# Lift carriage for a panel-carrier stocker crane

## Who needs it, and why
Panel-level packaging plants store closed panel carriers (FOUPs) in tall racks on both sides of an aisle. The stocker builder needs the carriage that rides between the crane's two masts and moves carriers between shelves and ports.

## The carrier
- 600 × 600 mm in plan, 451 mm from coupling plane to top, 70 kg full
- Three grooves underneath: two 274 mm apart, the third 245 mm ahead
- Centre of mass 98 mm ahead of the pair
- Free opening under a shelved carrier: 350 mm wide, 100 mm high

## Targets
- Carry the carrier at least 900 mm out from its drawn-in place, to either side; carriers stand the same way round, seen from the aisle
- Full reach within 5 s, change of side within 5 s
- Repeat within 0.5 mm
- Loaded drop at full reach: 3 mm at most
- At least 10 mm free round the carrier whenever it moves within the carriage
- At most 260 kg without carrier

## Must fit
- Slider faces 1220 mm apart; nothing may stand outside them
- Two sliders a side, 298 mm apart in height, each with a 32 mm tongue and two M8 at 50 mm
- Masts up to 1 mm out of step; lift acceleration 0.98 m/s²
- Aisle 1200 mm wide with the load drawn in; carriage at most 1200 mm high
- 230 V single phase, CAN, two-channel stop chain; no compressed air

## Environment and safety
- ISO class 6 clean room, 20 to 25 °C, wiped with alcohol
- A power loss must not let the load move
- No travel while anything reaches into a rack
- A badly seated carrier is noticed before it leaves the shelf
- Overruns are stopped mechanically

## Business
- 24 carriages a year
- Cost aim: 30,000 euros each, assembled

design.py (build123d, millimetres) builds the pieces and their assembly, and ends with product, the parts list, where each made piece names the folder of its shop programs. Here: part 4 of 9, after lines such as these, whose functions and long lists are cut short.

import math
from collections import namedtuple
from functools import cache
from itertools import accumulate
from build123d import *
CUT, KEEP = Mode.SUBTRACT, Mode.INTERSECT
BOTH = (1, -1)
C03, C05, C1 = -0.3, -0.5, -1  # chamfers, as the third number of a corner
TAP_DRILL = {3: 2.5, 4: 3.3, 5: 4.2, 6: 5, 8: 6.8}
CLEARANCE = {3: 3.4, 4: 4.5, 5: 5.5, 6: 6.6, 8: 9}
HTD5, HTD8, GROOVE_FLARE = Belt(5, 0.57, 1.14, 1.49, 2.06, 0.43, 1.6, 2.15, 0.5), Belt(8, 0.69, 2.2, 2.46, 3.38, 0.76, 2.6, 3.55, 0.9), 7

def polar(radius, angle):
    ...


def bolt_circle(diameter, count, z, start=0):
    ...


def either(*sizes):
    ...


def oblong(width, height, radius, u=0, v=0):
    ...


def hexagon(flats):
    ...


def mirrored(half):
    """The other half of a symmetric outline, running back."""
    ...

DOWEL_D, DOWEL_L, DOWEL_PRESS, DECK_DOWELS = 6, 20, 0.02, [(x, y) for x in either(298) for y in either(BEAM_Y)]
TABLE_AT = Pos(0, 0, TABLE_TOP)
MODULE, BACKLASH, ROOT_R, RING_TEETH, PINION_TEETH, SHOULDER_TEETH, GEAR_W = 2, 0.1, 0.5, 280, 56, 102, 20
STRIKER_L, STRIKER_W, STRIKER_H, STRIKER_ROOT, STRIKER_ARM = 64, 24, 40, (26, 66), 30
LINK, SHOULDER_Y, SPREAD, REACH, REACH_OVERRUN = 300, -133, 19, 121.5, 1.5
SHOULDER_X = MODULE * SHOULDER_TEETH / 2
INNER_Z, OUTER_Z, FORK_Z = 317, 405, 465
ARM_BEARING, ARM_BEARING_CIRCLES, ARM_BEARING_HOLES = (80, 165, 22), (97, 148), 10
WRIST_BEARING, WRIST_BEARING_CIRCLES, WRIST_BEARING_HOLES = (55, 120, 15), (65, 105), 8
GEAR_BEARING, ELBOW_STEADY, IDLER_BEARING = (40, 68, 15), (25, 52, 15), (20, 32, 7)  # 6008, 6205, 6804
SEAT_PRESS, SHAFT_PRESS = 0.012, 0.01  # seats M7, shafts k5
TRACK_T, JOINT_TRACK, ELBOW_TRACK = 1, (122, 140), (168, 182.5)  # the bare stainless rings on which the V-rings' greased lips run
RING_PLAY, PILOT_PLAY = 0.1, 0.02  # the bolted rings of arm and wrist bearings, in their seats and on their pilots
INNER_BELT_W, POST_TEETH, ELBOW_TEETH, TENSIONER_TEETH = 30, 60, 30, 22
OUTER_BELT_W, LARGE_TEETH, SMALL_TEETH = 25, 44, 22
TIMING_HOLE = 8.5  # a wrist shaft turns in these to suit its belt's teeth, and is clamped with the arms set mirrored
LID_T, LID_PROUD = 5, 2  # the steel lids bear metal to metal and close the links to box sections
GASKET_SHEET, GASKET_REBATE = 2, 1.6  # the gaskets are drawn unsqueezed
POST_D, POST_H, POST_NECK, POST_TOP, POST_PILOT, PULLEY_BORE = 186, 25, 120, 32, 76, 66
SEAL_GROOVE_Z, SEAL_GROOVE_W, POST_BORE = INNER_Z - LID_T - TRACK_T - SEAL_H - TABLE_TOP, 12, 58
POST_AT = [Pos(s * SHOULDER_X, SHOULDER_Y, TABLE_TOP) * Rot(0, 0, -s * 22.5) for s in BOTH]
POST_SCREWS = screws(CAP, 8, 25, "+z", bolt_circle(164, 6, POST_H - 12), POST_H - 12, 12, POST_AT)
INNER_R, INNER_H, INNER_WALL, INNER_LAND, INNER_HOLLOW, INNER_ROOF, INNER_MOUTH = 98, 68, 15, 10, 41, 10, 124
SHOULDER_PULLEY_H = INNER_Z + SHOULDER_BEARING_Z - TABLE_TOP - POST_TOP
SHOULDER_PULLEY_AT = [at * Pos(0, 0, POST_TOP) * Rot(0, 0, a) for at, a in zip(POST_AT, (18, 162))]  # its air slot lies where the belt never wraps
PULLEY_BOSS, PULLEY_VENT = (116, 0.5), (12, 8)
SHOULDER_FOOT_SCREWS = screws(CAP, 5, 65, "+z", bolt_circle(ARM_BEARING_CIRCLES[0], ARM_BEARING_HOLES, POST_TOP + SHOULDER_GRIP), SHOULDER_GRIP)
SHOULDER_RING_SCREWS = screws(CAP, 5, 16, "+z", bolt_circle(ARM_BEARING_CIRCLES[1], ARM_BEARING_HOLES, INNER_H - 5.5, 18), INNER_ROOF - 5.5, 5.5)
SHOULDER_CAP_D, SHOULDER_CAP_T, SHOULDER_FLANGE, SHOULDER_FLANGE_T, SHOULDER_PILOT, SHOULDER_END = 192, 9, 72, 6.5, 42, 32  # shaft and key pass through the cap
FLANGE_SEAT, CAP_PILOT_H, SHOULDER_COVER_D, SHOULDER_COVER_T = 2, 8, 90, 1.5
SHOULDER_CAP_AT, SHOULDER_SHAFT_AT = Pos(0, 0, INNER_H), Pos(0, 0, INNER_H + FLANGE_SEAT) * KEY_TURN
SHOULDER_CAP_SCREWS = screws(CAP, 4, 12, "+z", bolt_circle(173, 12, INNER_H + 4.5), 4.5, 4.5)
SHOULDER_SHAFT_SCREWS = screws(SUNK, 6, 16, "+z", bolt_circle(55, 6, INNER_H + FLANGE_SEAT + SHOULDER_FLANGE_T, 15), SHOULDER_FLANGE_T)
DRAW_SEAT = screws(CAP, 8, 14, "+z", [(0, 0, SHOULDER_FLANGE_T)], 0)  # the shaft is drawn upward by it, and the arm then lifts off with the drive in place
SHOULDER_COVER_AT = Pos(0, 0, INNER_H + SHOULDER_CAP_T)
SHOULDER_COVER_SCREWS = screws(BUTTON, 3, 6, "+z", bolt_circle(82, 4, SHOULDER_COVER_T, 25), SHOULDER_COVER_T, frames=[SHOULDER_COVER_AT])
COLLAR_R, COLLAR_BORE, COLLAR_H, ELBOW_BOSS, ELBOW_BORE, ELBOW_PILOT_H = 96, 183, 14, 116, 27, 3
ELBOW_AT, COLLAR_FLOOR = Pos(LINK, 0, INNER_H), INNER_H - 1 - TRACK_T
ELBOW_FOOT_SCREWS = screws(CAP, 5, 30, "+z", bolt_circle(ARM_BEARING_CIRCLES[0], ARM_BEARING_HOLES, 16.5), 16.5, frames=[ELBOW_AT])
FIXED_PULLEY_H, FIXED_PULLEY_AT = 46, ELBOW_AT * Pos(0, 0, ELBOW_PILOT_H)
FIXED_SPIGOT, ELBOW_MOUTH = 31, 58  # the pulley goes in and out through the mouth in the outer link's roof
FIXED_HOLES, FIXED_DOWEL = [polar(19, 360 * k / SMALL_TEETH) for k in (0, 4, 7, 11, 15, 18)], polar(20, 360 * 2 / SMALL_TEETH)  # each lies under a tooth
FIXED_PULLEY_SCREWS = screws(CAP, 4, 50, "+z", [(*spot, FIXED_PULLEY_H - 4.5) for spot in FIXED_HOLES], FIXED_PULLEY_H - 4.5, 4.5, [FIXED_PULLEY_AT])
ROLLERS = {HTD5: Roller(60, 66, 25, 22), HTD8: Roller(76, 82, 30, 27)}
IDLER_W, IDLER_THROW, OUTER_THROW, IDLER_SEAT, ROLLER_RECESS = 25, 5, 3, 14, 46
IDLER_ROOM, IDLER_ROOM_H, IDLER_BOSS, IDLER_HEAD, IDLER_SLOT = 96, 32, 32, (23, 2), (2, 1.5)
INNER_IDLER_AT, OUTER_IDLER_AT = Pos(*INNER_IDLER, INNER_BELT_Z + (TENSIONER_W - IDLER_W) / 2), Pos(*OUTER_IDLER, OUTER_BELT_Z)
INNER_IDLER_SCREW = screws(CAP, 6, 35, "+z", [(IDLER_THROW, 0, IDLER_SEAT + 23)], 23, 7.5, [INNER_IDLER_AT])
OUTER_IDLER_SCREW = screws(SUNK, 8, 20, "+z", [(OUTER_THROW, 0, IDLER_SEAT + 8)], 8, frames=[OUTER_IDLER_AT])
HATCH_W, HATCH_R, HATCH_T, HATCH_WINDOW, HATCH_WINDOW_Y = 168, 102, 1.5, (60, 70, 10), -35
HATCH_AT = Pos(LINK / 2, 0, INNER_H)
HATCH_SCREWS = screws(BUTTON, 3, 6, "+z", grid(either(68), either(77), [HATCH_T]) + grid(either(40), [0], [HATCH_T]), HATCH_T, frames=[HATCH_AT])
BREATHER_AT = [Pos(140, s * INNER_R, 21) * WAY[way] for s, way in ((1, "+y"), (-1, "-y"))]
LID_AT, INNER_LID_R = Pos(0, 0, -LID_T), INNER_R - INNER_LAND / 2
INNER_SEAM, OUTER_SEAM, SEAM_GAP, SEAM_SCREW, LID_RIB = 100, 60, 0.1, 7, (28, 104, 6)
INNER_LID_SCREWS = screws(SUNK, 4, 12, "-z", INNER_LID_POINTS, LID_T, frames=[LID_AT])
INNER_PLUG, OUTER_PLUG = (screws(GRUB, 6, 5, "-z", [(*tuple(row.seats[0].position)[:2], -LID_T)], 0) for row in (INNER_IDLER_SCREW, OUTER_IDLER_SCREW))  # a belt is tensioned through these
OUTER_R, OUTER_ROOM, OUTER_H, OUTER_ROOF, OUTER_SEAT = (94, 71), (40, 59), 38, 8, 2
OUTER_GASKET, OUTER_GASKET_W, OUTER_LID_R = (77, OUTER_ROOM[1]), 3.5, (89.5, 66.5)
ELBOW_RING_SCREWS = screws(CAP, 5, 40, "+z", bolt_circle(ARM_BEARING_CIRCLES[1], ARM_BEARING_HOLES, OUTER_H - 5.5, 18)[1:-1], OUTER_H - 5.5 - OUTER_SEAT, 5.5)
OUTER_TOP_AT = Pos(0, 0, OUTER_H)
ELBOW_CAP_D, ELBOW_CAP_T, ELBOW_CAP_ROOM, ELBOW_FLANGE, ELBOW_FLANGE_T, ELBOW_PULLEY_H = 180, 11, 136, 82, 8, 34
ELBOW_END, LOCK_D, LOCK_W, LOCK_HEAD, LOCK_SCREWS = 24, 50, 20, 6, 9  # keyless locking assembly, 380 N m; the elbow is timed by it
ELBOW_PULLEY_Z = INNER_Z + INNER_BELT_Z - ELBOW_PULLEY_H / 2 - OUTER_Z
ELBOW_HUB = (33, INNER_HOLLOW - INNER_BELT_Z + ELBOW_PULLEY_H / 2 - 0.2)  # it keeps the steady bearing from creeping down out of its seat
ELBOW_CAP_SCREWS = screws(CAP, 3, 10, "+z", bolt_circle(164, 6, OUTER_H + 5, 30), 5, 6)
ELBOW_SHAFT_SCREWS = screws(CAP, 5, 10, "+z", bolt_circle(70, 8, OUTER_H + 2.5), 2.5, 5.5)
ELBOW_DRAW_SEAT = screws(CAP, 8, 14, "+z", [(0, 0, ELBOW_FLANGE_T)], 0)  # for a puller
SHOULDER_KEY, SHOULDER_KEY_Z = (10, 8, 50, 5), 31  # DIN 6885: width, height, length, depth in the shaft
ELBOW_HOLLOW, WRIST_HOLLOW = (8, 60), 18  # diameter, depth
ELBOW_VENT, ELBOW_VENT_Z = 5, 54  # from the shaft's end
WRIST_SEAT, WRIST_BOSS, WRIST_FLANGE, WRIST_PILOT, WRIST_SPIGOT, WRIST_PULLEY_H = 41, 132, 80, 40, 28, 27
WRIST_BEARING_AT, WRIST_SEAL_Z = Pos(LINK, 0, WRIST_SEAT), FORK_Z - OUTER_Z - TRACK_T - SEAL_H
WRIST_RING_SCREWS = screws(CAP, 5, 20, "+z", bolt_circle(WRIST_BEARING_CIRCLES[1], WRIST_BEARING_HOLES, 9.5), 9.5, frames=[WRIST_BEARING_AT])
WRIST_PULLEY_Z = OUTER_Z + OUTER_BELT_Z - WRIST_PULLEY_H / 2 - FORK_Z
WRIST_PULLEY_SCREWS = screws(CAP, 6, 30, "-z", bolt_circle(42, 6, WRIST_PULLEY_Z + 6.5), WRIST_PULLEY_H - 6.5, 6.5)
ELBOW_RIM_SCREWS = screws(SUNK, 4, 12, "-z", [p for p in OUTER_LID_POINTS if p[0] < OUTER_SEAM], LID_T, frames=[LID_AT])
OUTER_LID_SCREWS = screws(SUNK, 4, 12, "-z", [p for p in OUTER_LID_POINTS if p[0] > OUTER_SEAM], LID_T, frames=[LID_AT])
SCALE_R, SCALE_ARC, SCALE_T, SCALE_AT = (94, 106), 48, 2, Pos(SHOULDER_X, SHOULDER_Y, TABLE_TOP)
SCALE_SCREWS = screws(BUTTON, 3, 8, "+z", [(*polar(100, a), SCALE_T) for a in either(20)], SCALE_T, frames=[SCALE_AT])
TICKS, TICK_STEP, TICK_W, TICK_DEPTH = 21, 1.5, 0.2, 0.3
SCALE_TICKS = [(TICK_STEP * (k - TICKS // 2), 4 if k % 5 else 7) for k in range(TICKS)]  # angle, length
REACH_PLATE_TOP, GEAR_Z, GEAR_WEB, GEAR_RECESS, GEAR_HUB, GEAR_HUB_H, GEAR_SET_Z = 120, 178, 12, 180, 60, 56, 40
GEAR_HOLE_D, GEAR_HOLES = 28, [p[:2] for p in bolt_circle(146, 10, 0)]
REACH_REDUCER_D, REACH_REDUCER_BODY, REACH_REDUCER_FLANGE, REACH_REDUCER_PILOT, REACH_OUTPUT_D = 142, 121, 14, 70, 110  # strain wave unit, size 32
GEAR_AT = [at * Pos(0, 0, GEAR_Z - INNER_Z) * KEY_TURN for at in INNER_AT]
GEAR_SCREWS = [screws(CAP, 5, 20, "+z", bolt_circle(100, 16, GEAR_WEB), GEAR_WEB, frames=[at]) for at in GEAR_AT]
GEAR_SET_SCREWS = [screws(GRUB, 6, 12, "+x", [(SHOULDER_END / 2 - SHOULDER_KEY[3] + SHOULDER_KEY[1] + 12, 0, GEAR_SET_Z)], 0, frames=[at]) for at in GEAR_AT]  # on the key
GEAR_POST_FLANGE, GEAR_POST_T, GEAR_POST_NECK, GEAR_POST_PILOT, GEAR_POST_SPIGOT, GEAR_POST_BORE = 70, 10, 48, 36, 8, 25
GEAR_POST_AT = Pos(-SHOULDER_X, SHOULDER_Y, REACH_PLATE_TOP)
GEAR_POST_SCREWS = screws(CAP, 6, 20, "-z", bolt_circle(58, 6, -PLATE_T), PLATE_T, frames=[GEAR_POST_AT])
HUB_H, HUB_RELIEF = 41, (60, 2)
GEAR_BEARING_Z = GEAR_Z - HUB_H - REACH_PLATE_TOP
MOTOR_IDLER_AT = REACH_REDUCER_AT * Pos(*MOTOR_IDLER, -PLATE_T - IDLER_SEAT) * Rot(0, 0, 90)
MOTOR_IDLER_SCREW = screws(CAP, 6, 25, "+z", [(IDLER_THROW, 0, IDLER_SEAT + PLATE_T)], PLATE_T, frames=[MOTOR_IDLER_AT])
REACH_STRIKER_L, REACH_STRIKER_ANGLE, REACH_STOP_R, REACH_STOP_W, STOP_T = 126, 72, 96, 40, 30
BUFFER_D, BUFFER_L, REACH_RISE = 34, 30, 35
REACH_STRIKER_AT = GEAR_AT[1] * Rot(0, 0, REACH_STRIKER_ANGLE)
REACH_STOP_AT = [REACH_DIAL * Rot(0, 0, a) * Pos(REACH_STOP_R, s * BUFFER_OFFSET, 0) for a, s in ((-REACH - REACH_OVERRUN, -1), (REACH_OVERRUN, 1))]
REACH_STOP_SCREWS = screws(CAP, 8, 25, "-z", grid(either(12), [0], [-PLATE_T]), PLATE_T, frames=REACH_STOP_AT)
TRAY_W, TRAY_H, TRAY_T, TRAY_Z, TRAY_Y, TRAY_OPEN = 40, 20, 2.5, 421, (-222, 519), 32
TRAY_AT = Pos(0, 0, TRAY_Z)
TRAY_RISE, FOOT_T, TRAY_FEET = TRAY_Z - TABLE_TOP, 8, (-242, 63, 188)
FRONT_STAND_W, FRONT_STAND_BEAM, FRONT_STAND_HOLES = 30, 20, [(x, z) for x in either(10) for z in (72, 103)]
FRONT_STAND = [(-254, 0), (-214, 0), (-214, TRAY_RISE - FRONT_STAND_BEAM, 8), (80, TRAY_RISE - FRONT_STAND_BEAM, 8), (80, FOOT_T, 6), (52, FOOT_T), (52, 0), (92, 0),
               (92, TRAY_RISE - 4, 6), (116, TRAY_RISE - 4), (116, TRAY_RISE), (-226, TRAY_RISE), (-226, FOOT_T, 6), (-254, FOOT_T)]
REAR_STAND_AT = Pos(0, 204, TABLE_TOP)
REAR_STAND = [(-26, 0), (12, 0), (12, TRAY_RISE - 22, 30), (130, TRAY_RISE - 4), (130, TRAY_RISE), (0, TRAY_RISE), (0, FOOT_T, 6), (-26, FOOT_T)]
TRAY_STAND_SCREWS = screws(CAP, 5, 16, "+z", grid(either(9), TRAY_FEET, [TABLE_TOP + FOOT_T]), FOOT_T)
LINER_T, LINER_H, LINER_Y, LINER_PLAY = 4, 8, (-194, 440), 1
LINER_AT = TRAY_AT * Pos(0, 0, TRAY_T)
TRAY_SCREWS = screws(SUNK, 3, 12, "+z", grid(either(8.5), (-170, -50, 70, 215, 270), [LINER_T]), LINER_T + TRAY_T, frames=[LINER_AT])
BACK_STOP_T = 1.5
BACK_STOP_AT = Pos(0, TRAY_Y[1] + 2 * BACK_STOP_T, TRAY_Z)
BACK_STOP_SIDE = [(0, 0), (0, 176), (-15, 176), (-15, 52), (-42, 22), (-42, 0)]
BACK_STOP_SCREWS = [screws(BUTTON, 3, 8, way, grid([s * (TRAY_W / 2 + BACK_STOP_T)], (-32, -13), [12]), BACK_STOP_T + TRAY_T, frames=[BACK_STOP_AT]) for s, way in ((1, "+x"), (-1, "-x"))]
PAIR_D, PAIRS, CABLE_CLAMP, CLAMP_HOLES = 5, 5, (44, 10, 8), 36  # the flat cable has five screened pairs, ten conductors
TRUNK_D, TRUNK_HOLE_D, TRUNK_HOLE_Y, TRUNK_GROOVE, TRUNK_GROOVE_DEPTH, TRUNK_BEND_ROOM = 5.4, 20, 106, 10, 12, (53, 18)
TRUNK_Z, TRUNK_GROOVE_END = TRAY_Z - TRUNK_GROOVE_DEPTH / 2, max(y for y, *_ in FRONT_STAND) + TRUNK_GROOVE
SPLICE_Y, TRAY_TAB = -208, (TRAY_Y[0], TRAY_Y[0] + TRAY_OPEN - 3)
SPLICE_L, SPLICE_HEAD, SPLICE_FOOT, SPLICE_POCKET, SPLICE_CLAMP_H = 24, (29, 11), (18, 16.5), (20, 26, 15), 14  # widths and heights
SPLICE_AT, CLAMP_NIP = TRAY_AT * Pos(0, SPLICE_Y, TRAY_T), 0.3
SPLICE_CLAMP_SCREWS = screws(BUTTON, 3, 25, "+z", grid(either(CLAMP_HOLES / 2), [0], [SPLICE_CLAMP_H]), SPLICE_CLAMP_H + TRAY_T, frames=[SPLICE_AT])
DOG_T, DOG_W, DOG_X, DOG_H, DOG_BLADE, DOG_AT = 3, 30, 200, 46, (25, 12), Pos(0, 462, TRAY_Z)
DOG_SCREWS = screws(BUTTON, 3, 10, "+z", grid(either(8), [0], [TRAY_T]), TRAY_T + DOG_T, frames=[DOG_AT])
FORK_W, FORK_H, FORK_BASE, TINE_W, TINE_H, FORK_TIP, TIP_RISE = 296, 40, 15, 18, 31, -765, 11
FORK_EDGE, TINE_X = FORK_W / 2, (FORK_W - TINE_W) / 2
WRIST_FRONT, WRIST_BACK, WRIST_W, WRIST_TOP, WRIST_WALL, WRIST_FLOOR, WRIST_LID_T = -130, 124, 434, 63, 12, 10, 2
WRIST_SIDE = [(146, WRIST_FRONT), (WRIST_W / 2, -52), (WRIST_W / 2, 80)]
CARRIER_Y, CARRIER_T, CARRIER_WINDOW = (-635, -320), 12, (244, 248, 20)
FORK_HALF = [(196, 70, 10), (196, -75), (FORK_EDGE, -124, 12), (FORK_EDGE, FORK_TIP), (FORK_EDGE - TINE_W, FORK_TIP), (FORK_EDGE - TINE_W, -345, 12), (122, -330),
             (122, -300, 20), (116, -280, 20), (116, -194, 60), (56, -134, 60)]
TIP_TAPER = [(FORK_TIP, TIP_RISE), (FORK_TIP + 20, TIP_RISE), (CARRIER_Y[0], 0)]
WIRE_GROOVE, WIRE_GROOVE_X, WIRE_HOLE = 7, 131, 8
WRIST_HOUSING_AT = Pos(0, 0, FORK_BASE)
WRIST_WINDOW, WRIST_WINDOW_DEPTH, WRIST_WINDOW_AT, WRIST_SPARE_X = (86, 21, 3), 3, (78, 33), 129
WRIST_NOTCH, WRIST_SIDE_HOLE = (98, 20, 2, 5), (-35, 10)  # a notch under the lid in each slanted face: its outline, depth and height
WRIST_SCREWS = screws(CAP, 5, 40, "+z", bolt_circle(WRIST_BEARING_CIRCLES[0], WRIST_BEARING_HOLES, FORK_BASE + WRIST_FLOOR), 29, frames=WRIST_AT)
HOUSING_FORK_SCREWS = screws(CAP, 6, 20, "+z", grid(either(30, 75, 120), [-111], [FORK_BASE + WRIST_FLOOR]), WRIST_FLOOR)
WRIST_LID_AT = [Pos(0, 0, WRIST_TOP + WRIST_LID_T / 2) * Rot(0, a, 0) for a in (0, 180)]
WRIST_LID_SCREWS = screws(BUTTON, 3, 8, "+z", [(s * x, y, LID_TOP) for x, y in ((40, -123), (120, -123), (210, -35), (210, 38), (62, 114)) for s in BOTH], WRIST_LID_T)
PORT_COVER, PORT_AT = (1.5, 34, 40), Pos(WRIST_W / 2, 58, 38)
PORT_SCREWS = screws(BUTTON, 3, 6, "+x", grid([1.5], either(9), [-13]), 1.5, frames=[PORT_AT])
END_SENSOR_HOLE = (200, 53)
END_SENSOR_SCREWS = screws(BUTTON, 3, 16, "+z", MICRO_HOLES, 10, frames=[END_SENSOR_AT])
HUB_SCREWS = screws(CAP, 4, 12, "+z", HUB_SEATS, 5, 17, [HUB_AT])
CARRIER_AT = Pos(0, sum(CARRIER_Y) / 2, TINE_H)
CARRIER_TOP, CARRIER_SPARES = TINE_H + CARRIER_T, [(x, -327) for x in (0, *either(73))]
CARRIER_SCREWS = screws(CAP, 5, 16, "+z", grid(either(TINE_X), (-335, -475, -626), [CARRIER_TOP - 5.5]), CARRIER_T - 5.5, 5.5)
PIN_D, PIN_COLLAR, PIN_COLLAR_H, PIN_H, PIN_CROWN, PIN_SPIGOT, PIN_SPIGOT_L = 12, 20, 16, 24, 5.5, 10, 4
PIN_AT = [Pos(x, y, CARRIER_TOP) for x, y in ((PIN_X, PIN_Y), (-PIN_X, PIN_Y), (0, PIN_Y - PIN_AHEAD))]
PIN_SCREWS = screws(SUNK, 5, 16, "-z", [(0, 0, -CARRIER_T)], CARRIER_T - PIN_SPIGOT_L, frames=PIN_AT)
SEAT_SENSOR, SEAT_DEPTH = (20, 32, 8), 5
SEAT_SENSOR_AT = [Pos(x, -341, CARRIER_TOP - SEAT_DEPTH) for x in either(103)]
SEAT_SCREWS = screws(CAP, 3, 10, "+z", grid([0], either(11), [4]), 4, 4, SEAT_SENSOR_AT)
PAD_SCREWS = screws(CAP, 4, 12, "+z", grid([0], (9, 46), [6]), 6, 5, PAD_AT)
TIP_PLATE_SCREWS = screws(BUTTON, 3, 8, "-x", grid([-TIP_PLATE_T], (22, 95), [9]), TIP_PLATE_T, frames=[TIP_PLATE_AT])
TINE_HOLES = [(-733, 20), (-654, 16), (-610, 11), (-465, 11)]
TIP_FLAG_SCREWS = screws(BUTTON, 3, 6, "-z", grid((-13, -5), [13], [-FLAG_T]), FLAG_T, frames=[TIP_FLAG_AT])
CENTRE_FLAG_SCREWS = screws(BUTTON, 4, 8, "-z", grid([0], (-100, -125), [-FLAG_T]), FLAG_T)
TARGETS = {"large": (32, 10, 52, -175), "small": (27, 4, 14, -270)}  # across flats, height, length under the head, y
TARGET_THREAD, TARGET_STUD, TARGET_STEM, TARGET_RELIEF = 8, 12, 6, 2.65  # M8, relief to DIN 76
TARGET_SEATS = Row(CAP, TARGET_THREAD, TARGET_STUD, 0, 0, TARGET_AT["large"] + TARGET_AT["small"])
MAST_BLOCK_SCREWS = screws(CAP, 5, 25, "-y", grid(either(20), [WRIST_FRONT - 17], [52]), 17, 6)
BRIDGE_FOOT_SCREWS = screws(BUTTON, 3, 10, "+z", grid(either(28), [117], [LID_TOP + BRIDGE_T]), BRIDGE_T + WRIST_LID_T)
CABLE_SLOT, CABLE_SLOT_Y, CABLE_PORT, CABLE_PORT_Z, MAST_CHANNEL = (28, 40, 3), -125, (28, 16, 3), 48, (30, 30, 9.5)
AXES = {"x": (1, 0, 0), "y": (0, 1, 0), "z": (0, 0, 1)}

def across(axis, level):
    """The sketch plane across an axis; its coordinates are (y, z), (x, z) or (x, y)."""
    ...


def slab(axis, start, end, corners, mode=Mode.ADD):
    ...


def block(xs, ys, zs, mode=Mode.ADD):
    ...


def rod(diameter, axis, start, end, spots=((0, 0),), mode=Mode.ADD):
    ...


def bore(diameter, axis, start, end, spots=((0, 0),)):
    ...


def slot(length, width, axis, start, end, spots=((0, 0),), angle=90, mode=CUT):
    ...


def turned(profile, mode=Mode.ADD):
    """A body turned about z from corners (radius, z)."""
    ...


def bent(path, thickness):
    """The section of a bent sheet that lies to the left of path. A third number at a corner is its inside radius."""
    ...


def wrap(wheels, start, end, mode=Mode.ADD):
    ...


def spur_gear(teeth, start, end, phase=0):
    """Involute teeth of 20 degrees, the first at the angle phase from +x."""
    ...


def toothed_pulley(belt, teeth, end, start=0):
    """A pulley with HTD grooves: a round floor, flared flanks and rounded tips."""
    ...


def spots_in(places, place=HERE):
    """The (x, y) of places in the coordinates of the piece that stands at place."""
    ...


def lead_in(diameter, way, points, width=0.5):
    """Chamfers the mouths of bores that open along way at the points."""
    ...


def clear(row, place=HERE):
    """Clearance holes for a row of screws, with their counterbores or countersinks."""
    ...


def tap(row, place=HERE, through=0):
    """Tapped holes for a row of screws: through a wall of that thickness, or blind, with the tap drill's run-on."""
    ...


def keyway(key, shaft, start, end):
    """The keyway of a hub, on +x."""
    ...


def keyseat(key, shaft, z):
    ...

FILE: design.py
@cache
def make_shoulder_gear():
    with BuildPart() as part:
        spur_gear(SHOULDER_TEETH, 0, GEAR_W)
        bore(GEAR_RECESS, "z", GEAR_WEB, GEAR_W)
        bore(GEAR_HOLE_D, "z", 0, GEAR_WEB, GEAR_HOLES)
        rod(GEAR_HUB, "z", 0, GEAR_HUB_H)
        bore(SHOULDER_END, "z", 0, GEAR_HUB_H)
        for way, z in (("+z", GEAR_HUB_H), ("-z", 0)):
            lead_in(SHOULDER_END, way, [(0, 0, z)])
        keyway(SHOULDER_KEY, SHOULDER_END, 0, GEAR_HUB_H)
        clear(GEAR_SCREWS[0], GEAR_AT[0])
        bore(GEAR_SET_SCREWS[0].d, "x", 0, GEAR_HUB / 2, [(0, GEAR_SET_Z)])  # M6
    return part.part


@cache
def make_gear_post():
    top = GEAR_BEARING_Z + 2 * GEAR_BEARING[2]
    hollow, pilot, flange, neck, journal = (d / 2 for d in (GEAR_POST_BORE, GEAR_POST_PILOT - PILOT_PLAY, GEAR_POST_FLANGE, GEAR_POST_NECK, GEAR_BEARING[0] + SHAFT_PRESS))
    with BuildPart() as part:
        turned([(hollow, -GEAR_POST_SPIGOT), (pilot, -GEAR_POST_SPIGOT, C05), (pilot, 0), (flange, 0, C05), (flange, GEAR_POST_T, C05), (neck, GEAR_POST_T), (neck, GEAR_BEARING_Z), (journal, GEAR_BEARING_Z),
                (journal, top, C1), (hollow, top)])
        tap(GEAR_POST_SCREWS, GEAR_POST_AT, GEAR_POST_T)
    return part.part


@cache
def make_reach_striker():
    """Its hub carries the left gear; its arm trips the switches of the reach and meets the buffers."""
    seat, roof = GEAR_BEARING[1] - SEAT_PRESS, 2 * GEAR_BEARING[2] - HUB_H
    with BuildPart() as part:
        with BuildSketch() as plan:
            Circle(REACH_OUTPUT_D / 2)
            RectangleRounded(REACH_STRIKER_L, STRIKER_W, 2, align=(Align.MIN, Align.CENTER))
            fillet([corner for corner in plan.vertices() if 0 < corner.X < REACH_OUTPUT_D / 2], 10)
        extrude(plan.sketch, -HUB_H)
        rod(SHOULDER_END - PILOT_PLAY, "z", 0, 2)
        bore(seat, "z", -HUB_H, roof)
        bore(HUB_RELIEF[0], "z", roof, roof + HUB_RELIEF[1])
        lead_in(seat, "-z", [(0, 0, -HUB_H)])
        tap(GEAR_SCREWS[1], REACH_STRIKER_AT)
    return part.part


@cache
def make_reach_stop():
    with BuildPart() as part:
        block(either(REACH_STOP_W / 2), either(STOP_T / 2), (0, REACH_RISE + BUFFER_D / 2))
        bore(6, "y", *either(STOP_T / 2), [(0, REACH_RISE)])  # M6
        bore(DOWEL_D - DOWEL_PRESS, "z", 0, DOWEL_L / 2)
        tap(REACH_STOP_SCREWS, REACH_STOP_AT[0])
    return part.part


# ================================================================ arms
@cache
def make_shoulder_post():
    hollow, neck, pilot, spigot = (d / 2 for d in (POST_BORE, POST_NECK, POST_PILOT - PILOT_PLAY, PULLEY_BORE - PILOT_PLAY))
    with BuildPart() as part:
        turned([(hollow, -2.8, C05), (pilot, -2.8, C05), (pilot, 0), (POST_D / 2, 0, C05), (POST_D / 2, POST_H, C05), (neck, POST_H), (neck, POST_TOP, C1), (spigot, POST_TOP),
                (spigot, POST_TOP + 4, C05), (hollow, POST_TOP + 4)])
        turned([(neck, POST_H), (neck, SEAL_GROOVE_Z), (neck + SEAL_GROOVE_W, SEAL_GROOVE_Z), (neck + SEAL_GROOVE_W, POST_H)], CUT)
        clear(POST_SCREWS, POST_AT[0])
        tap(SHOULDER_FOOT_SCREWS)
    return part.part


@cache
def make_shoulder_pulley():
    """Stands still on the turntable and carries the shoulder bearing."""
    pilot, top, boss, rim = (ARM_BEARING[0] - PILOT_PLAY) / 2, SHOULDER_PULLEY_H + 4, PULLEY_BOSS[0] / 2, SHOULDER_PULLEY_H - PULLEY_BOSS[1]
    with BuildPart() as part:
        toothed_pulley(HTD8, POST_TEETH, rim)
        turned([(0, rim), (boss, rim), (boss, SHOULDER_PULLEY_H), (pilot, SHOULDER_PULLEY_H), (pilot, top, C05), (0, top)])
        bore(PULLEY_BORE, "z", 0, top)
        lead_in(PULLEY_BORE, "-z", [(0, 0, 0)])
        block((0, INNER_R), either(PULLEY_VENT[0] / 2), (0, PULLEY_VENT[1]), CUT)
        bore(CLEARANCE[5], "z", 0, top, spots_in([POST_AT[0] * seat for seat in SHOULDER_FOOT_SCREWS.seats], SHOULDER_PULLEY_AT[0]))
    return part.part


@cache
def make_seal_track(size):
    with BuildPart() as part:
        rod(size[1], "z", 0, TRACK_T)
        bore(size[0], "z", 0, TRACK_T)
    return part.part


def link_ends(first, second, more=0):
    return [(0, 0, first + more), (LINK, 0, second + more)]


@cache
def make_inner_link():
    roof, elbow = INNER_H - INNER_ROOF, [(LINK, 0)]
    with BuildPart() as part:
        wrap(link_ends(INNER_R, INNER_R), 0, INNER_H)
        chamfer(part.edges().group_by(Axis.Z)[-1], 1)
        wrap(link_ends(INNER_R, INNER_R, -INNER_WALL), 0, INNER_HOLLOW, CUT)
        wrap(link_ends(INNER_R, INNER_R, -INNER_LAND), 0, GASKET_REBATE, CUT)
        bore(ARM_BEARING[1] + RING_PLAY, "z", INNER_HOLLOW, roof)
        bore(INNER_MOUTH, "z", roof, INNER_H)
        lead_in(INNER_MOUTH, "+z", [(0, 0, INNER_H)])
        slab("z", 0, INNER_HOLLOW, oblong(*LID_RIB, INNER_SEAM))
        rod(IDLER_BOSS, "z", INNER_IDLER_AT.position.Z + IDLER_SEAT, roof, spots_in(INNER_IDLER_SCREW.seats))
        rod(2 * COLLAR_R, "z", INNER_H, INNER_H + COLLAR_H, elbow)
        bore(COLLAR_BORE, "z", COLLAR_FLOOR, INNER_H + COLLAR_H, elbow)
        rod(ELBOW_BOSS, "z", COLLAR_FLOOR, INNER_H, elbow)
        rod(ARM_BEARING[0] - PILOT_PLAY, "z", INNER_H, INNER_H + ELBOW_PILOT_H, elbow)
        bore(FIXED_SPIGOT, "z", INNER_HOLLOW, INNER_H + ELBOW_PILOT_H, elbow)
        lead_in(FIXED_SPIGOT, "+z", [(LINK, 0, INNER_H + ELBOW_PILOT_H)])
        bore(DOWEL_D - DOWEL_PRESS, "z", INNER_H + ELBOW_PILOT_H - DOWEL_L / 2, INNER_H + ELBOW_PILOT_H, spots_in([ELBOW_AT * Pos(FIXED_DOWEL)]))
        bore(ELBOW_STEADY[1] - SEAT_PRESS, "z", INNER_HOLLOW, INNER_HOLLOW + ELBOW_STEADY[2], elbow)
        bore(ELBOW_STEADY[1] - 4, "z", INNER_HOLLOW, INNER_HOLLOW + ELBOW_STEADY[2] + 1, elbow)
        slab("z", INNER_HOLLOW, INNER_H, oblong(*HATCH_WINDOW, LINK / 2, HATCH_WINDOW_Y), CUT)
        bore(8, "y", *either(INNER_R), [(BREATHER_AT[0].position.X, BREATHER_AT[0].position.Z)])  # M8, both flanks
        clear(SHOULDER_RING_SCREWS)
        clear(INNER_IDLER_SCREW)
        for row in (SHOULDER_CAP_SCREWS, ELBOW_FOOT_SCREWS, FIXED_PULLEY_SCREWS, HATCH_SCREWS, INNER_LID_SCREWS):
            tap(row)
    return part.part


def lid_piece(ends, seam, side):
    """A link's lid, beyond its seam (side 1) or short of it (-1)."""
    wrap(link_ends(*ends, LID_PROUD), 0, LID_T)
    block((seam + side * SEAM_GAP / 2, side * 2 * LINK), either(LINK), (0, LID_T), KEEP)


@cache
def make_shoulder_lid():
    """With the fork out, the notch in its edge stands over the middle of the zero scale."""
    y = INNER_R + LID_PROUD
    x = y * math.tan(math.radians(SPREAD))
    with BuildPart() as part:
        lid_piece((INNER_R, INNER_R), INNER_SEAM, -1)
        bore(JOINT_TRACK[0], "z", 0, LID_T)
        slab("z", 0, LID_T, [(x, y - 1.5), (x + 1, y), (x - 1, y)], CUT)
        clear(INNER_LID_SCREWS, LID_AT)
    return part.part


@cache
def make_inner_lid():
    with BuildPart() as part:
        lid_piece((INNER_R, INNER_R), INNER_SEAM, 1)
        clear(INNER_LID_SCREWS, LID_AT)
        tap(INNER_PLUG, LID_AT, LID_T)
    return part.part


@cache
def make_inner_gasket():
    with BuildPart() as part:
        wrap(link_ends(INNER_R, INNER_R, -INNER_LAND), 0, GASKET_SHEET)
        wrap(link_ends(INNER_R, INNER_R, -INNER_WALL), 0, GASKET_SHEET, CUT)
    return part.part


@cache
def make_link_hatch():
    with BuildPart() as part:
        block(either(HATCH_W / 2), either(HATCH_W / 2), (0, HATCH_T))
        bore(2 * HATCH_R, "z", 0, HATCH_T, [(x, 0) for x in either(LINK / 2)])
        clear(HATCH_SCREWS, HATCH_AT)
    return part.part


@cache
def make_shoulder_cap():
    """Leads the shoulder shaft's torque into the link."""
    r, pilot, shaft, recess = SHOULDER_CAP_D / 2, INNER_MOUTH / 2 - 0.05, SHOULDER_PILOT / 2, SHOULDER_FLANGE / 2 + 0.5
    with BuildPart() as part:
        turned([(shaft, -CAP_PILOT_H), (pilot, -CAP_PILOT_H, C1), (pilot, 0), (r, 0), (r, SHOULDER_CAP_T, 5), (recess, SHOULDER_CAP_T), (recess, FLANGE_SEAT), (shaft, FLANGE_SEAT, C05)])
        clear(SHOULDER_CAP_SCREWS, SHOULDER_CAP_AT)
        tap(SHOULDER_SHAFT_SCREWS, SHOULDER_CAP_AT, FLANGE_SEAT + CAP_PILOT_H)
        tap(SHOULDER_COVER_SCREWS, SHOULDER_CAP_AT)
    return part.part


@cache
def make_shoulder_cover():
    with BuildPart() as part:
        rod(SHOULDER_COVER_D, "z", 0, SHOULDER_COVER_T)
        clear(SHOULDER_COVER_SCREWS, SHOULDER_COVER_AT)
    return part.part


@cache
def make_shoulder_shaft():
    """A quill: it has no bearing, and its end slides in the gear."""
    gear = GEAR_Z - INNER_Z - SHOULDER_SHAFT_AT.position.Z
    end, under = gear + 3, -FLANGE_SEAT - CAP_PILOT_H
    shank, pilot, flange = (d / 2 for d in (SHOULDER_END - 0.03, SHOULDER_PILOT - 0.03, SHOULDER_FLANGE))
    with BuildPart() as part:
        turned([(0, end), (shank, end, C1), (shank, under, 3), (pilot, under, C1), (pilot, 0), (flange, 0, C05), (flange, SHOULDER_FLANGE_T, C05), (0, SHOULDER_FLANGE_T)])
        keyseat(SHOULDER_KEY, SHOULDER_END, gear + SHOULDER_KEY_Z)
        clear(SHOULDER_SHAFT_SCREWS, SHOULDER_SHAFT_AT)
        tap(DRAW_SEAT)
    return part.part


@cache
def make_fixed_pulley():
    """Stands still on the inner link and drives the wrist's belt."""
    spigot = FIXED_SPIGOT / 2 - 0.02
    with BuildPart() as part:
        toothed_pulley(HTD8, SMALL_TEETH, FIXED_PULLEY_H)
        turned([(0, -2.5), (spigot, -2.5, C05), (spigot, 0), (0, 0)])
        bore(ELBOW_BORE, "z", -2.5, FIXED_PULLEY_H)
        bore(DOWEL_D, "z", 0, DOWEL_L / 2 + 2, [FIXED_DOWEL])
        clear(FIXED_PULLEY_SCREWS, FIXED_PULLEY_AT)
    return part.part


@cache
def make_elbow_pulley():
    hub, height = ELBOW_HUB
    with BuildPart() as part:
        toothed_pulley(HTD8, ELBOW_TEETH, ELBOW_PULLEY_H)
        rod(hub, "z", 0, height)
        bore(LOCK_D, "z", 0, LOCK_HEAD + LOCK_W)
        bore(ELBOW_END, "z", 0, height)
    return part.part


@cache
def make_elbow_shaft():
    end, shoulder = ELBOW_PULLEY_Z + LOCK_HEAD - OUTER_H, INNER_Z + INNER_HOLLOW + 0.5 - OUTER_Z - OUTER_H
    hub, journal, pilot, flange = (d / 2 for d in (ELBOW_END - 0.02, ELBOW_STEADY[0] + SHAFT_PRESS, ELBOW_MOUTH - 0.03, ELBOW_FLANGE))
    with BuildPart() as part:
        turned([(0, end), (hub, end, C05), (hub, shoulder), (journal, shoulder + 1), (journal, -OUTER_ROOF, 1.5), (pilot, -OUTER_ROOF, C1), (pilot, 0), (flange, 0, C05),
                (flange, ELBOW_FLANGE_T, C05), (0, ELBOW_FLANGE_T)])
        bore(ELBOW_HOLLOW[0], "z", end, end + ELBOW_HOLLOW[1])
        bore(ELBOW_VENT, "x", 0, flange, [(0, end + ELBOW_VENT_Z)])
        clear(ELBOW_SHAFT_SCREWS, OUTER_TOP_AT)
        tap(ELBOW_DRAW_SEAT)
    return part.part


@cache
def make_outer_link():
    roof, wrist = OUTER_H - OUTER_ROOF, [(LINK, 0)]
    with BuildPart() as part:
        wrap(link_ends(*OUTER_R), 0, OUTER_H)
        chamfer(part.edges().group_by(Axis.Z)[-1], 1)
        wrap(link_ends(*OUTER_ROOM), 0, roof, CUT)
        wrap(link_ends(*OUTER_GASKET, OUTER_GASKET_W), 0, GASKET_REBATE, CUT)
        bore(IDLER_ROOM, "z", 0, IDLER_ROOM_H, spots_in(OUTER_IDLER_SCREW.seats))
        rod(IDLER_BOSS, "z", roof, IDLER_ROOM_H, spots_in(OUTER_IDLER_SCREW.seats))
        bore(ARM_BEARING[1] + RING_PLAY, "z", 0, OUTER_SEAT)
        bore(INNER_MOUTH + 2, "z", 0, OUTER_SEAT + 2)
        bore(ELBOW_MOUTH, "z", roof, OUTER_H)
        lead_in(ELBOW_MOUTH, "+z", [(0, 0, OUTER_H)])
        rod(WRIST_BOSS, "z", OUTER_H, WRIST_SEAL_Z, wrist)
        bore(WRIST_BEARING[1] + RING_PLAY, "z", WRIST_SEAT, WRIST_SEAL_Z, wrist)
        lead_in(WRIST_BEARING[1] + RING_PLAY, "+z", [(LINK, 0, WRIST_SEAL_Z)])
        bore(WRIST_FLANGE + 10, "z", roof, WRIST_SEAT, wrist)
        clear(ELBOW_RING_SCREWS)
        clear(OUTER_IDLER_SCREW)
        tap(ELBOW_SHAFT_SCREWS, through=OUTER_ROOF)
        tap(WRIST_RING_SCREWS, through=WRIST_SEAT - roof)
        for row in (ELBOW_CAP_SCREWS, ELBOW_RIM_SCREWS, OUTER_LID_SCREWS):
            tap(row)
    return part.part


@cache
def make_elbow_rim():
    with BuildPart() as part:
        lid_piece(OUTER_R, OUTER_SEAM, -1)
        bore(ARM_BEARING[1] + 1, "z", 0, LID_T)
        clear(ELBOW_RIM_SCREWS, LID_AT)
    return part.part


@cache
def make_outer_lid():
    with BuildPart() as part:
        lid_piece(OUTER_R, OUTER_SEAM, 1)
        bore(ARM_BEARING[1] + 1, "z", 0, LID_T)
        clear(OUTER_LID_SCREWS, LID_AT)
        tap(OUTER_PLUG, LID_AT, LID_T)
    return part.part


@cache
def make_outer_gasket():
    with BuildPart() as part:
        wrap(link_ends(*OUTER_GASKET, OUTER_GASKET_W), 0, GASKET_SHEET)
        wrap(link_ends(*OUTER_GASKET), 0, GASKET_SHEET, CUT)
        bore(ARM_BEARING[1], "z", 0, GASKET_SHEET)  # its ends bear on the elbow bearing
    return part.part

@cache
def make_elbow_cap():
    room = ELBOW_CAP_ROOM / 2
    with BuildPart() as part:
        turned([(0, ELBOW_FLANGE_T + 0.5), (room, ELBOW_FLANGE_T + 0.5), (room, 0), (ELBOW_CAP_D / 2, 0), (ELBOW_CAP_D / 2, ELBOW_CAP_T, 4.5), (0, ELBOW_CAP_T)])
        clear(ELBOW_CAP_SCREWS, OUTER_TOP_AT)
    return part.part


@cache
def make_wrist_shaft():
    under, end = OUTER_Z + WRIST_SEAT + WRIST_BEARING[2] - FORK_Z, WRIST_PULLEY_Z + WRIST_PULLEY_H
    hollow, spigot, journal, flange, pilot = (d / 2 for d in (WRIST_HOLLOW, WRIST_SPIGOT - 0.03, WRIST_BEARING[0] - PILOT_PLAY, WRIST_FLANGE, WRIST_PILOT - 0.03))
    with BuildPart() as part:
        turned([(hollow, end - 8), (spigot, end - 8, C1), (spigot, end), (journal, end, C05), (journal, under), (flange, under, C05), (flange, 0, C05), (pilot, 0), (pilot, 6, C1), (hollow, 6)])
        bore(TIMING_HOLE, "z", under, 0, [p[:2] for p in bolt_circle(WRIST_BEARING_CIRCLES[0], WRIST_BEARING_HOLES, 0)])
        tap(WRIST_PULLEY_SCREWS)
    return part.part


@cache
def make_wrist_pulley():
    with BuildPart() as part:
        toothed_pulley(HTD8, LARGE_TEETH, WRIST_PULLEY_H)
        bore(WRIST_SPIGOT, "z", 0, WRIST_PULLEY_H)
        lead_in(WRIST_SPIGOT, "+z", [(0, 0, WRIST_PULLEY_H)])
        clear(WRIST_PULLEY_SCREWS, Pos(0, 0, WRIST_PULLEY_Z))
    return part.part


def eccentric_stud(screw, place):
    """The roller stands on its head. Turning it by the slot, about its off-centre screw, tensions the belt."""
    journal, head, end = (IDLER_BEARING[0] + SHAFT_PRESS) / 2, IDLER_HEAD[0] / 2, -IDLER_W / 2 - IDLER_HEAD[1]
    with BuildPart() as part:
        turned([(0, end), (head, end), (head, -IDLER_W / 2), (journal, -IDLER_W / 2), (journal, IDLER_SEAT, C05), (0, IDLER_SEAT)])
        block(either(head), either(IDLER_SLOT[0] / 2), (end, end + IDLER_SLOT[1]), CUT)
        tap(screw, place)
    return part.part


@cache
def make_idler_stud():
    return eccentric_stud(MOTOR_IDLER_SCREW, MOTOR_IDLER_AT)


@cache
def make_outer_idler_stud():
    return eccentric_stud(OUTER_IDLER_SCREW, OUTER_IDLER_AT)


@cache
def make_idler_roller(belt):
    """Where it is wider than its pair of bearings, its faces are recessed down to them."""
    (r, flange, face, track), seat, width, end = (size / 2 for size in ROLLERS[belt]), (IDLER_BEARING[1] - SEAT_PRESS) / 2, IDLER_BEARING[2], IDLER_W / 2
    recess = [(ROLLER_RECESS / 2, face), (ROLLER_RECESS / 2, end)] if face > end else []
    half = [(r, track), (r + belt.back, track), (flange, face - 1), (flange, face), *recess, (seat, end, C03), (seat, end - width), (seat - 1.5, end - width)]
    with BuildPart() as part:
        turned(half + [(r, -z, *edge) for r, z, *edge in reversed(half)])
    return part.part


@cache
def make_zero_scale():
    """The arc against which the right inner link is set when the reach axis is zeroed."""
    inside, outside = SCALE_R
    with BuildPart() as part:
        rod(2 * outside, "z", 0, SCALE_T)
        bore(2 * inside, "z", 0, SCALE_T)
        slab("z", 0, SCALE_T, [(0, 0), *(polar(2 * outside, a) for a in either(SCALE_ARC / 2))], KEEP)
        for angle, length in SCALE_TICKS:
            with Locations(Rot(0, 0, angle)):
                block((outside - length, outside), either(TICK_W / 2), (SCALE_T - TICK_DEPTH, SCALE_T), CUT)
        clear(SCALE_SCREWS, SCALE_AT)
    return part.part


# ================================================================ cable tray
@cache
def make_cable_tray():
    side = [(TRAY_W / 2, 0), (TRAY_W / 2, TRAY_H)]
    with BuildPart() as part:
        slab("y", TRAY_Y[0] + TRAY_OPEN, TRAY_Y[1], bent(mirrored(side) + side, TRAY_T))
        block(either(TRAY_W / 2 - 2 * TRAY_T), TRAY_Y, (0, TRAY_T))
        block(either(CABLE_CLAMP[0] / 2), TRAY_TAB, (0, TRAY_T))
        slab("z", 0, TRAY_T, oblong(SPLICE_FOOT[0] + 1, 2 * SPLICE_L + 1, 3, 0, SPLICE_Y - SPLICE_L / 2), CUT)
        for row in (TRAY_SCREWS, SPLICE_CLAMP_SCREWS, DOG_SCREWS, *BACK_STOP_SCREWS):
            clear(row, TRAY_AT)
    return part.part


@cache
def make_tray_liner():
    """The flat cable rolls in its channel, and so rubs no dust off the tray."""
    with BuildPart() as part:
        block(either(TRAY_W / 2 - 2 * TRAY_T), LINER_Y, (0, LINER_H))
        block(either(PAIRS * PAIR_D / 2 + LINER_PLAY), LINER_Y, (LINER_T, LINER_H), CUT)
        clear(TRAY_SCREWS, LINER_AT)
    return part.part


@cache
def make_front_stand():
    """The trunk comes up behind its rear leg and runs along the groove under the tray to the pocket of the splice. It is laid in from above."""
    back, (width, length, depth), (bend_length, bend_depth) = TRUNK_GROOVE_END, SPLICE_POCKET, TRUNK_BEND_ROOM
    with BuildPart() as part:
        slab("x", *either(FRONT_STAND_W / 2), FRONT_STAND)
        slot(back - SPLICE_Y, TRUNK_GROOVE, "z", TRAY_RISE - TRUNK_GROOVE_DEPTH, TRAY_RISE, [(0, (SPLICE_Y + back) / 2)])
        slot(bend_length, TRUNK_GROOVE, "z", TRAY_RISE - bend_depth, TRAY_RISE, [(0, back - bend_length / 2)])
        slab("z", TRAY_RISE - depth, TRAY_RISE, oblong(width, length, 4, 0, SPLICE_Y), CUT)
        bore(CLEARANCE[5], "y", 0, back, FRONT_STAND_HOLES)
        clear(TRAY_STAND_SCREWS, TABLE_AT)
        tap(TRAY_SCREWS, TABLE_AT)
    return part.part


@cache
def make_rear_stand():
    with BuildPart() as part:
        slab("x", *either(TRAY_W / 2), REAR_STAND)
        clear(TRAY_STAND_SCREWS, REAR_STAND_AT)
        tap(TRAY_SCREWS, REAR_STAND_AT)
    return part.part


@cache
def make_back_stop():
    """Keeps the cable's loop inside the turning circle."""
    side = [(TRAY_W / 2 + BACK_STOP_T, y) for y in (BACK_STOP_SIDE[-1][0], 0)]
    with BuildPart() as part:
        slab("z", 0, BACK_STOP_SIDE[1][1], bent(side + mirrored(side), BACK_STOP_T))
        slab("x", *either(TRAY_W), BACK_STOP_SIDE, KEEP)
        for row in BACK_STOP_SCREWS:
            clear(row, BACK_STOP_AT)
    return part.part


def saddle_clamp(size, held):
    """Its channel is a little lower than what it holds (width, height)."""
    width, length, height = size
    with BuildPart() as part:
        slab("z", 0, height, oblong(width, length, 2))
        block(either(held[0] / 2 + 0.5), either(length / 2), (0, held[1] - CLAMP_NIP), CUT)
        bore(CLEARANCE[3], "z", 0, height, [(x, 0) for x in either(CLAMP_HOLES / 2)])
    return part.part


@cache
def make_cable_clamp():
    return saddle_clamp(CABLE_CLAMP, (PAIRS * PAIR_D, PAIR_D))


@cache
def make_splice_clamp():
    return saddle_clamp((CABLE_CLAMP[0], SPLICE_L, SPLICE_CLAMP_H), SPLICE_HEAD)


@cache
def make_home_dog():
    """Reaches out from under the tray, behind the right arm; its blade points forward."""
    (length, height), inside = DOG_BLADE, DOG_X - DOG_T / 2
    with BuildPart() as part:
        slab("y", *either(DOG_W / 2), bent([(inside, DOG_H), (inside, 0), (2 * TRAY_T - TRAY_W / 2, 0)], DOG_T))
        slab("x", inside, inside + DOG_T, [(0, DOG_H), (-DOG_W / 2 - length, DOG_H, 1), (-DOG_W / 2 - length, DOG_H - height, 1), (0, DOG_H - height)])
        clear(DOG_SCREWS, DOG_AT)
    return part.part


# ================================================================ wrist and fork
@cache
def make_fork():
    back = FORK_HALF[0][1]
    side = [(back, 0), (back, FORK_BASE), (WRIST_FRONT, FORK_BASE), (WRIST_FRONT, FORK_H), (CARRIER_Y[1], FORK_H), (CARRIER_Y[1], TINE_H), (FORK_TIP, TINE_H), *TIP_TAPER]
    with BuildPart() as part:
        slab("z", 0, FORK_H, FORK_HALF + mirrored(FORK_HALF))
        slab("x", *either(WRIST_W / 2), side, KEEP)
        for x in either(WIRE_GROOVE_X):
            block((x - WIRE_GROOVE / 2, x + WIRE_GROOVE / 2), (CARRIER_Y[1], WRIST_FRONT), (FORK_H - WIRE_GROOVE, FORK_H), CUT)
        bore(WRIST_PILOT, "z", 0, FORK_BASE, [(x, 0) for x in either(SHOULDER_X)])
        bore(WRIST_PILOT + 1, "z", 0, 0.5, [(x, 0) for x in either(SHOULDER_X)])  # clears the pilot's root
        bore(4.2, "x", -FORK_EDGE, 0, TINE_HOLES)
        bore(TAP_DRILL[TARGET_THREAD], "x", *either(FORK_EDGE), [(TARGETS["large"][-1], FORK_H / 2)])
        clear(WRIST_SCREWS)
        tap(HOUSING_FORK_SCREWS, through=FORK_BASE)
        for row in (CARRIER_SCREWS, PAD_SCREWS, TIP_PLATE_SCREWS, TIP_FLAG_SCREWS, CENTRE_FLAG_SCREWS, TARGET_SEATS):
            tap(row)
    return part.part


def wrist_plan(level, inset=0):
    """The wrist housing seen from above; its back is an arc that clears the turning circle."""
    with BuildSketch(across("z", level)) as sketch:
        with BuildLine():
            Polyline(*mirrored(WRIST_SIDE), *WRIST_SIDE)
            ThreePointArc(WRIST_SIDE[-1], (0, WRIST_BACK), mirrored(WRIST_SIDE)[0])
        make_face()
        if inset:
            offset(amount=-inset, kind=Kind.INTERSECTION)
            fillet(sketch.vertices(), 10)
    return sketch.sketch


@cache
def make_wrist_housing():
    height, (length, width, depth, drop), (front, side) = WRIST_TOP - FORK_BASE, WRIST_NOTCH, (Vector(corner) for corner in WRIST_SIDE[:2])
    slant = math.degrees(math.atan2(side.Y - front.Y, side.X - front.X))
    notch = (front + side) / 2 + polar(width / 2 - depth, slant - 90)
    with BuildPart() as part:
        extrude(wrist_plan(0), height, dir=AXES["z"])
        extrude(wrist_plan(WRIST_FLOOR, WRIST_WALL), height, dir=AXES["z"], mode=CUT)
        for x in either(WRIST_WINDOW_AT[0]):
            slab("y", WRIST_FRONT, WRIST_FRONT + WRIST_WINDOW_DEPTH, oblong(*WRIST_WINDOW, x, WRIST_WINDOW_AT[1]), CUT)
        bore(WIRE_HOLE, "y", WRIST_FRONT, WRIST_FRONT + 2 * WRIST_WALL, [(x, FORK_H - FORK_BASE - WIRE_HOLE / 2) for x in either(WIRE_GROOVE_X)])
        slab("y", WRIST_FRONT, WRIST_FRONT + WRIST_WALL, oblong(*CABLE_PORT, 0, CABLE_PORT_Z - FORK_BASE), CUT)
        bore(TAP_DRILL[4], "y", WRIST_FRONT, WRIST_FRONT + 8, [(x, WRIST_WINDOW_AT[1] + 4) for x in either(WRIST_SPARE_X)])
        bore(TAP_DRILL[4], "x", WRIST_W / 2 - 8, WRIST_W / 2, [WRIST_SIDE_HOLE])
        for s in BOTH:
            slot(length, width, "z", height - drop, height, [(s * notch.X, notch.Y)], s * slant)
        bore(16, "x", WRIST_W / 2 - 2 * WRIST_WALL, WRIST_W / 2, [(PORT_AT.position.Y, 28)])
        bore(WIRE_HOLE, "z", 0, WRIST_FLOOR, [END_SENSOR_HOLE])
        clear(WRIST_SCREWS, WRIST_HOUSING_AT)
        clear(HOUSING_FORK_SCREWS, WRIST_HOUSING_AT)
        tap(MAST_BLOCK_SCREWS, WRIST_HOUSING_AT, WRIST_WALL)
        tap(HUB_SCREWS, WRIST_HOUSING_AT, WRIST_FLOOR)
        for row in (WRIST_LID_SCREWS, BRIDGE_FOOT_SCREWS, PORT_SCREWS, END_SENSOR_SCREWS):
            tap(row, WRIST_HOUSING_AT)
    return part.part


@cache
def make_wrist_lid():
    with BuildPart() as part:
        extrude(wrist_plan(-WRIST_LID_T / 2), WRIST_LID_T, dir=AXES["z"])
        block((0.25, WRIST_W), either(WRIST_W), either(WRIST_LID_T), KEEP)
        clear(WRIST_LID_SCREWS, WRIST_LID_AT[0])
        clear(BRIDGE_FOOT_SCREWS, WRIST_LID_AT[0])
    return part.part


@cache
def make_port_cover():
    thickness, width, height = PORT_COVER
    with BuildPart() as part:
        slab("x", 0, thickness, oblong(width, height, 2))
        clear(PORT_SCREWS, PORT_AT)
    return part.part


@cache
def make_carrier_plate():
    middle = CARRIER_AT.position.Y
    seats = [(at.position.X, at.position.Y - middle) for at in PIN_AT]
    with BuildPart() as part:
        slab("z", 0, CARRIER_T, oblong(FORK_W, CARRIER_Y[1] - CARRIER_Y[0], 2))
        slab("z", 0, CARRIER_T, oblong(*CARRIER_WINDOW, 0, -8.5), CUT)
        bore(PIN_SPIGOT, "z", CARRIER_T - PIN_SPIGOT_L - 0.5, CARRIER_T, seats)
        lead_in(PIN_SPIGOT, "+z", [(*seat, CARRIER_T) for seat in seats], 0.7)
        for at in SEAT_SENSOR_AT:
            slab("z", CARRIER_T - SEAT_DEPTH, CARRIER_T, oblong(SEAT_SENSOR[0] + 2, SEAT_SENSOR[1] + 14, 4, at.position.X, at.position.Y - middle + 6), CUT)
        bore(CLEARANCE[3], "z", 0, CARRIER_T, [(x, y - middle) for x, y in CARRIER_SPARES])
        clear(CARRIER_SCREWS, CARRIER_AT)
        clear(PIN_SCREWS, CARRIER_AT)
        tap(SEAT_SCREWS, CARRIER_AT, CARRIER_T - SEAT_DEPTH)
    return part.part


@cache
def make_kinematic_pin():
    spigot, collar = PIN_SPIGOT / 2 - 0.01, PIN_COLLAR / 2
    with BuildPart() as part:
        turned([(0, -PIN_SPIGOT_L), (spigot, -PIN_SPIGOT_L), (spigot, 0, 0.6), (collar, 0), (collar, PIN_COLLAR_H, 1), (PIN_D / 2, PIN_COLLAR_H, 0.6), (PIN_D / 2, PIN_H, PIN_CROWN), (0, PIN_H)])
        tap(PIN_SCREWS, PIN_AT[0])
    return part.part


@cache
def make_target(size):
    """A datum face, by which the fork is gauged when the shelves are taught."""
    flats, height, length, _ = TARGETS[size]
    stem, screw, corner = TARGET_STEM / 2, TARGET_THREAD / 2, 0.57 * flats
    with BuildPart() as part:
        turned([(0, -length), (stem, -length, C05), (stem, -TARGET_STUD), (screw, 1 - TARGET_STUD), (screw, 0), (corner, 0), (corner, height - 1.5), (0.48 * flats, height), (0, height)])
        turned([(stem, -TARGET_RELIEF), (screw, -TARGET_RELIEF), (screw, 0), (stem, 0)], CUT)
        slab("z", -length, height, hexagon(flats), KEEP)
    return part.part
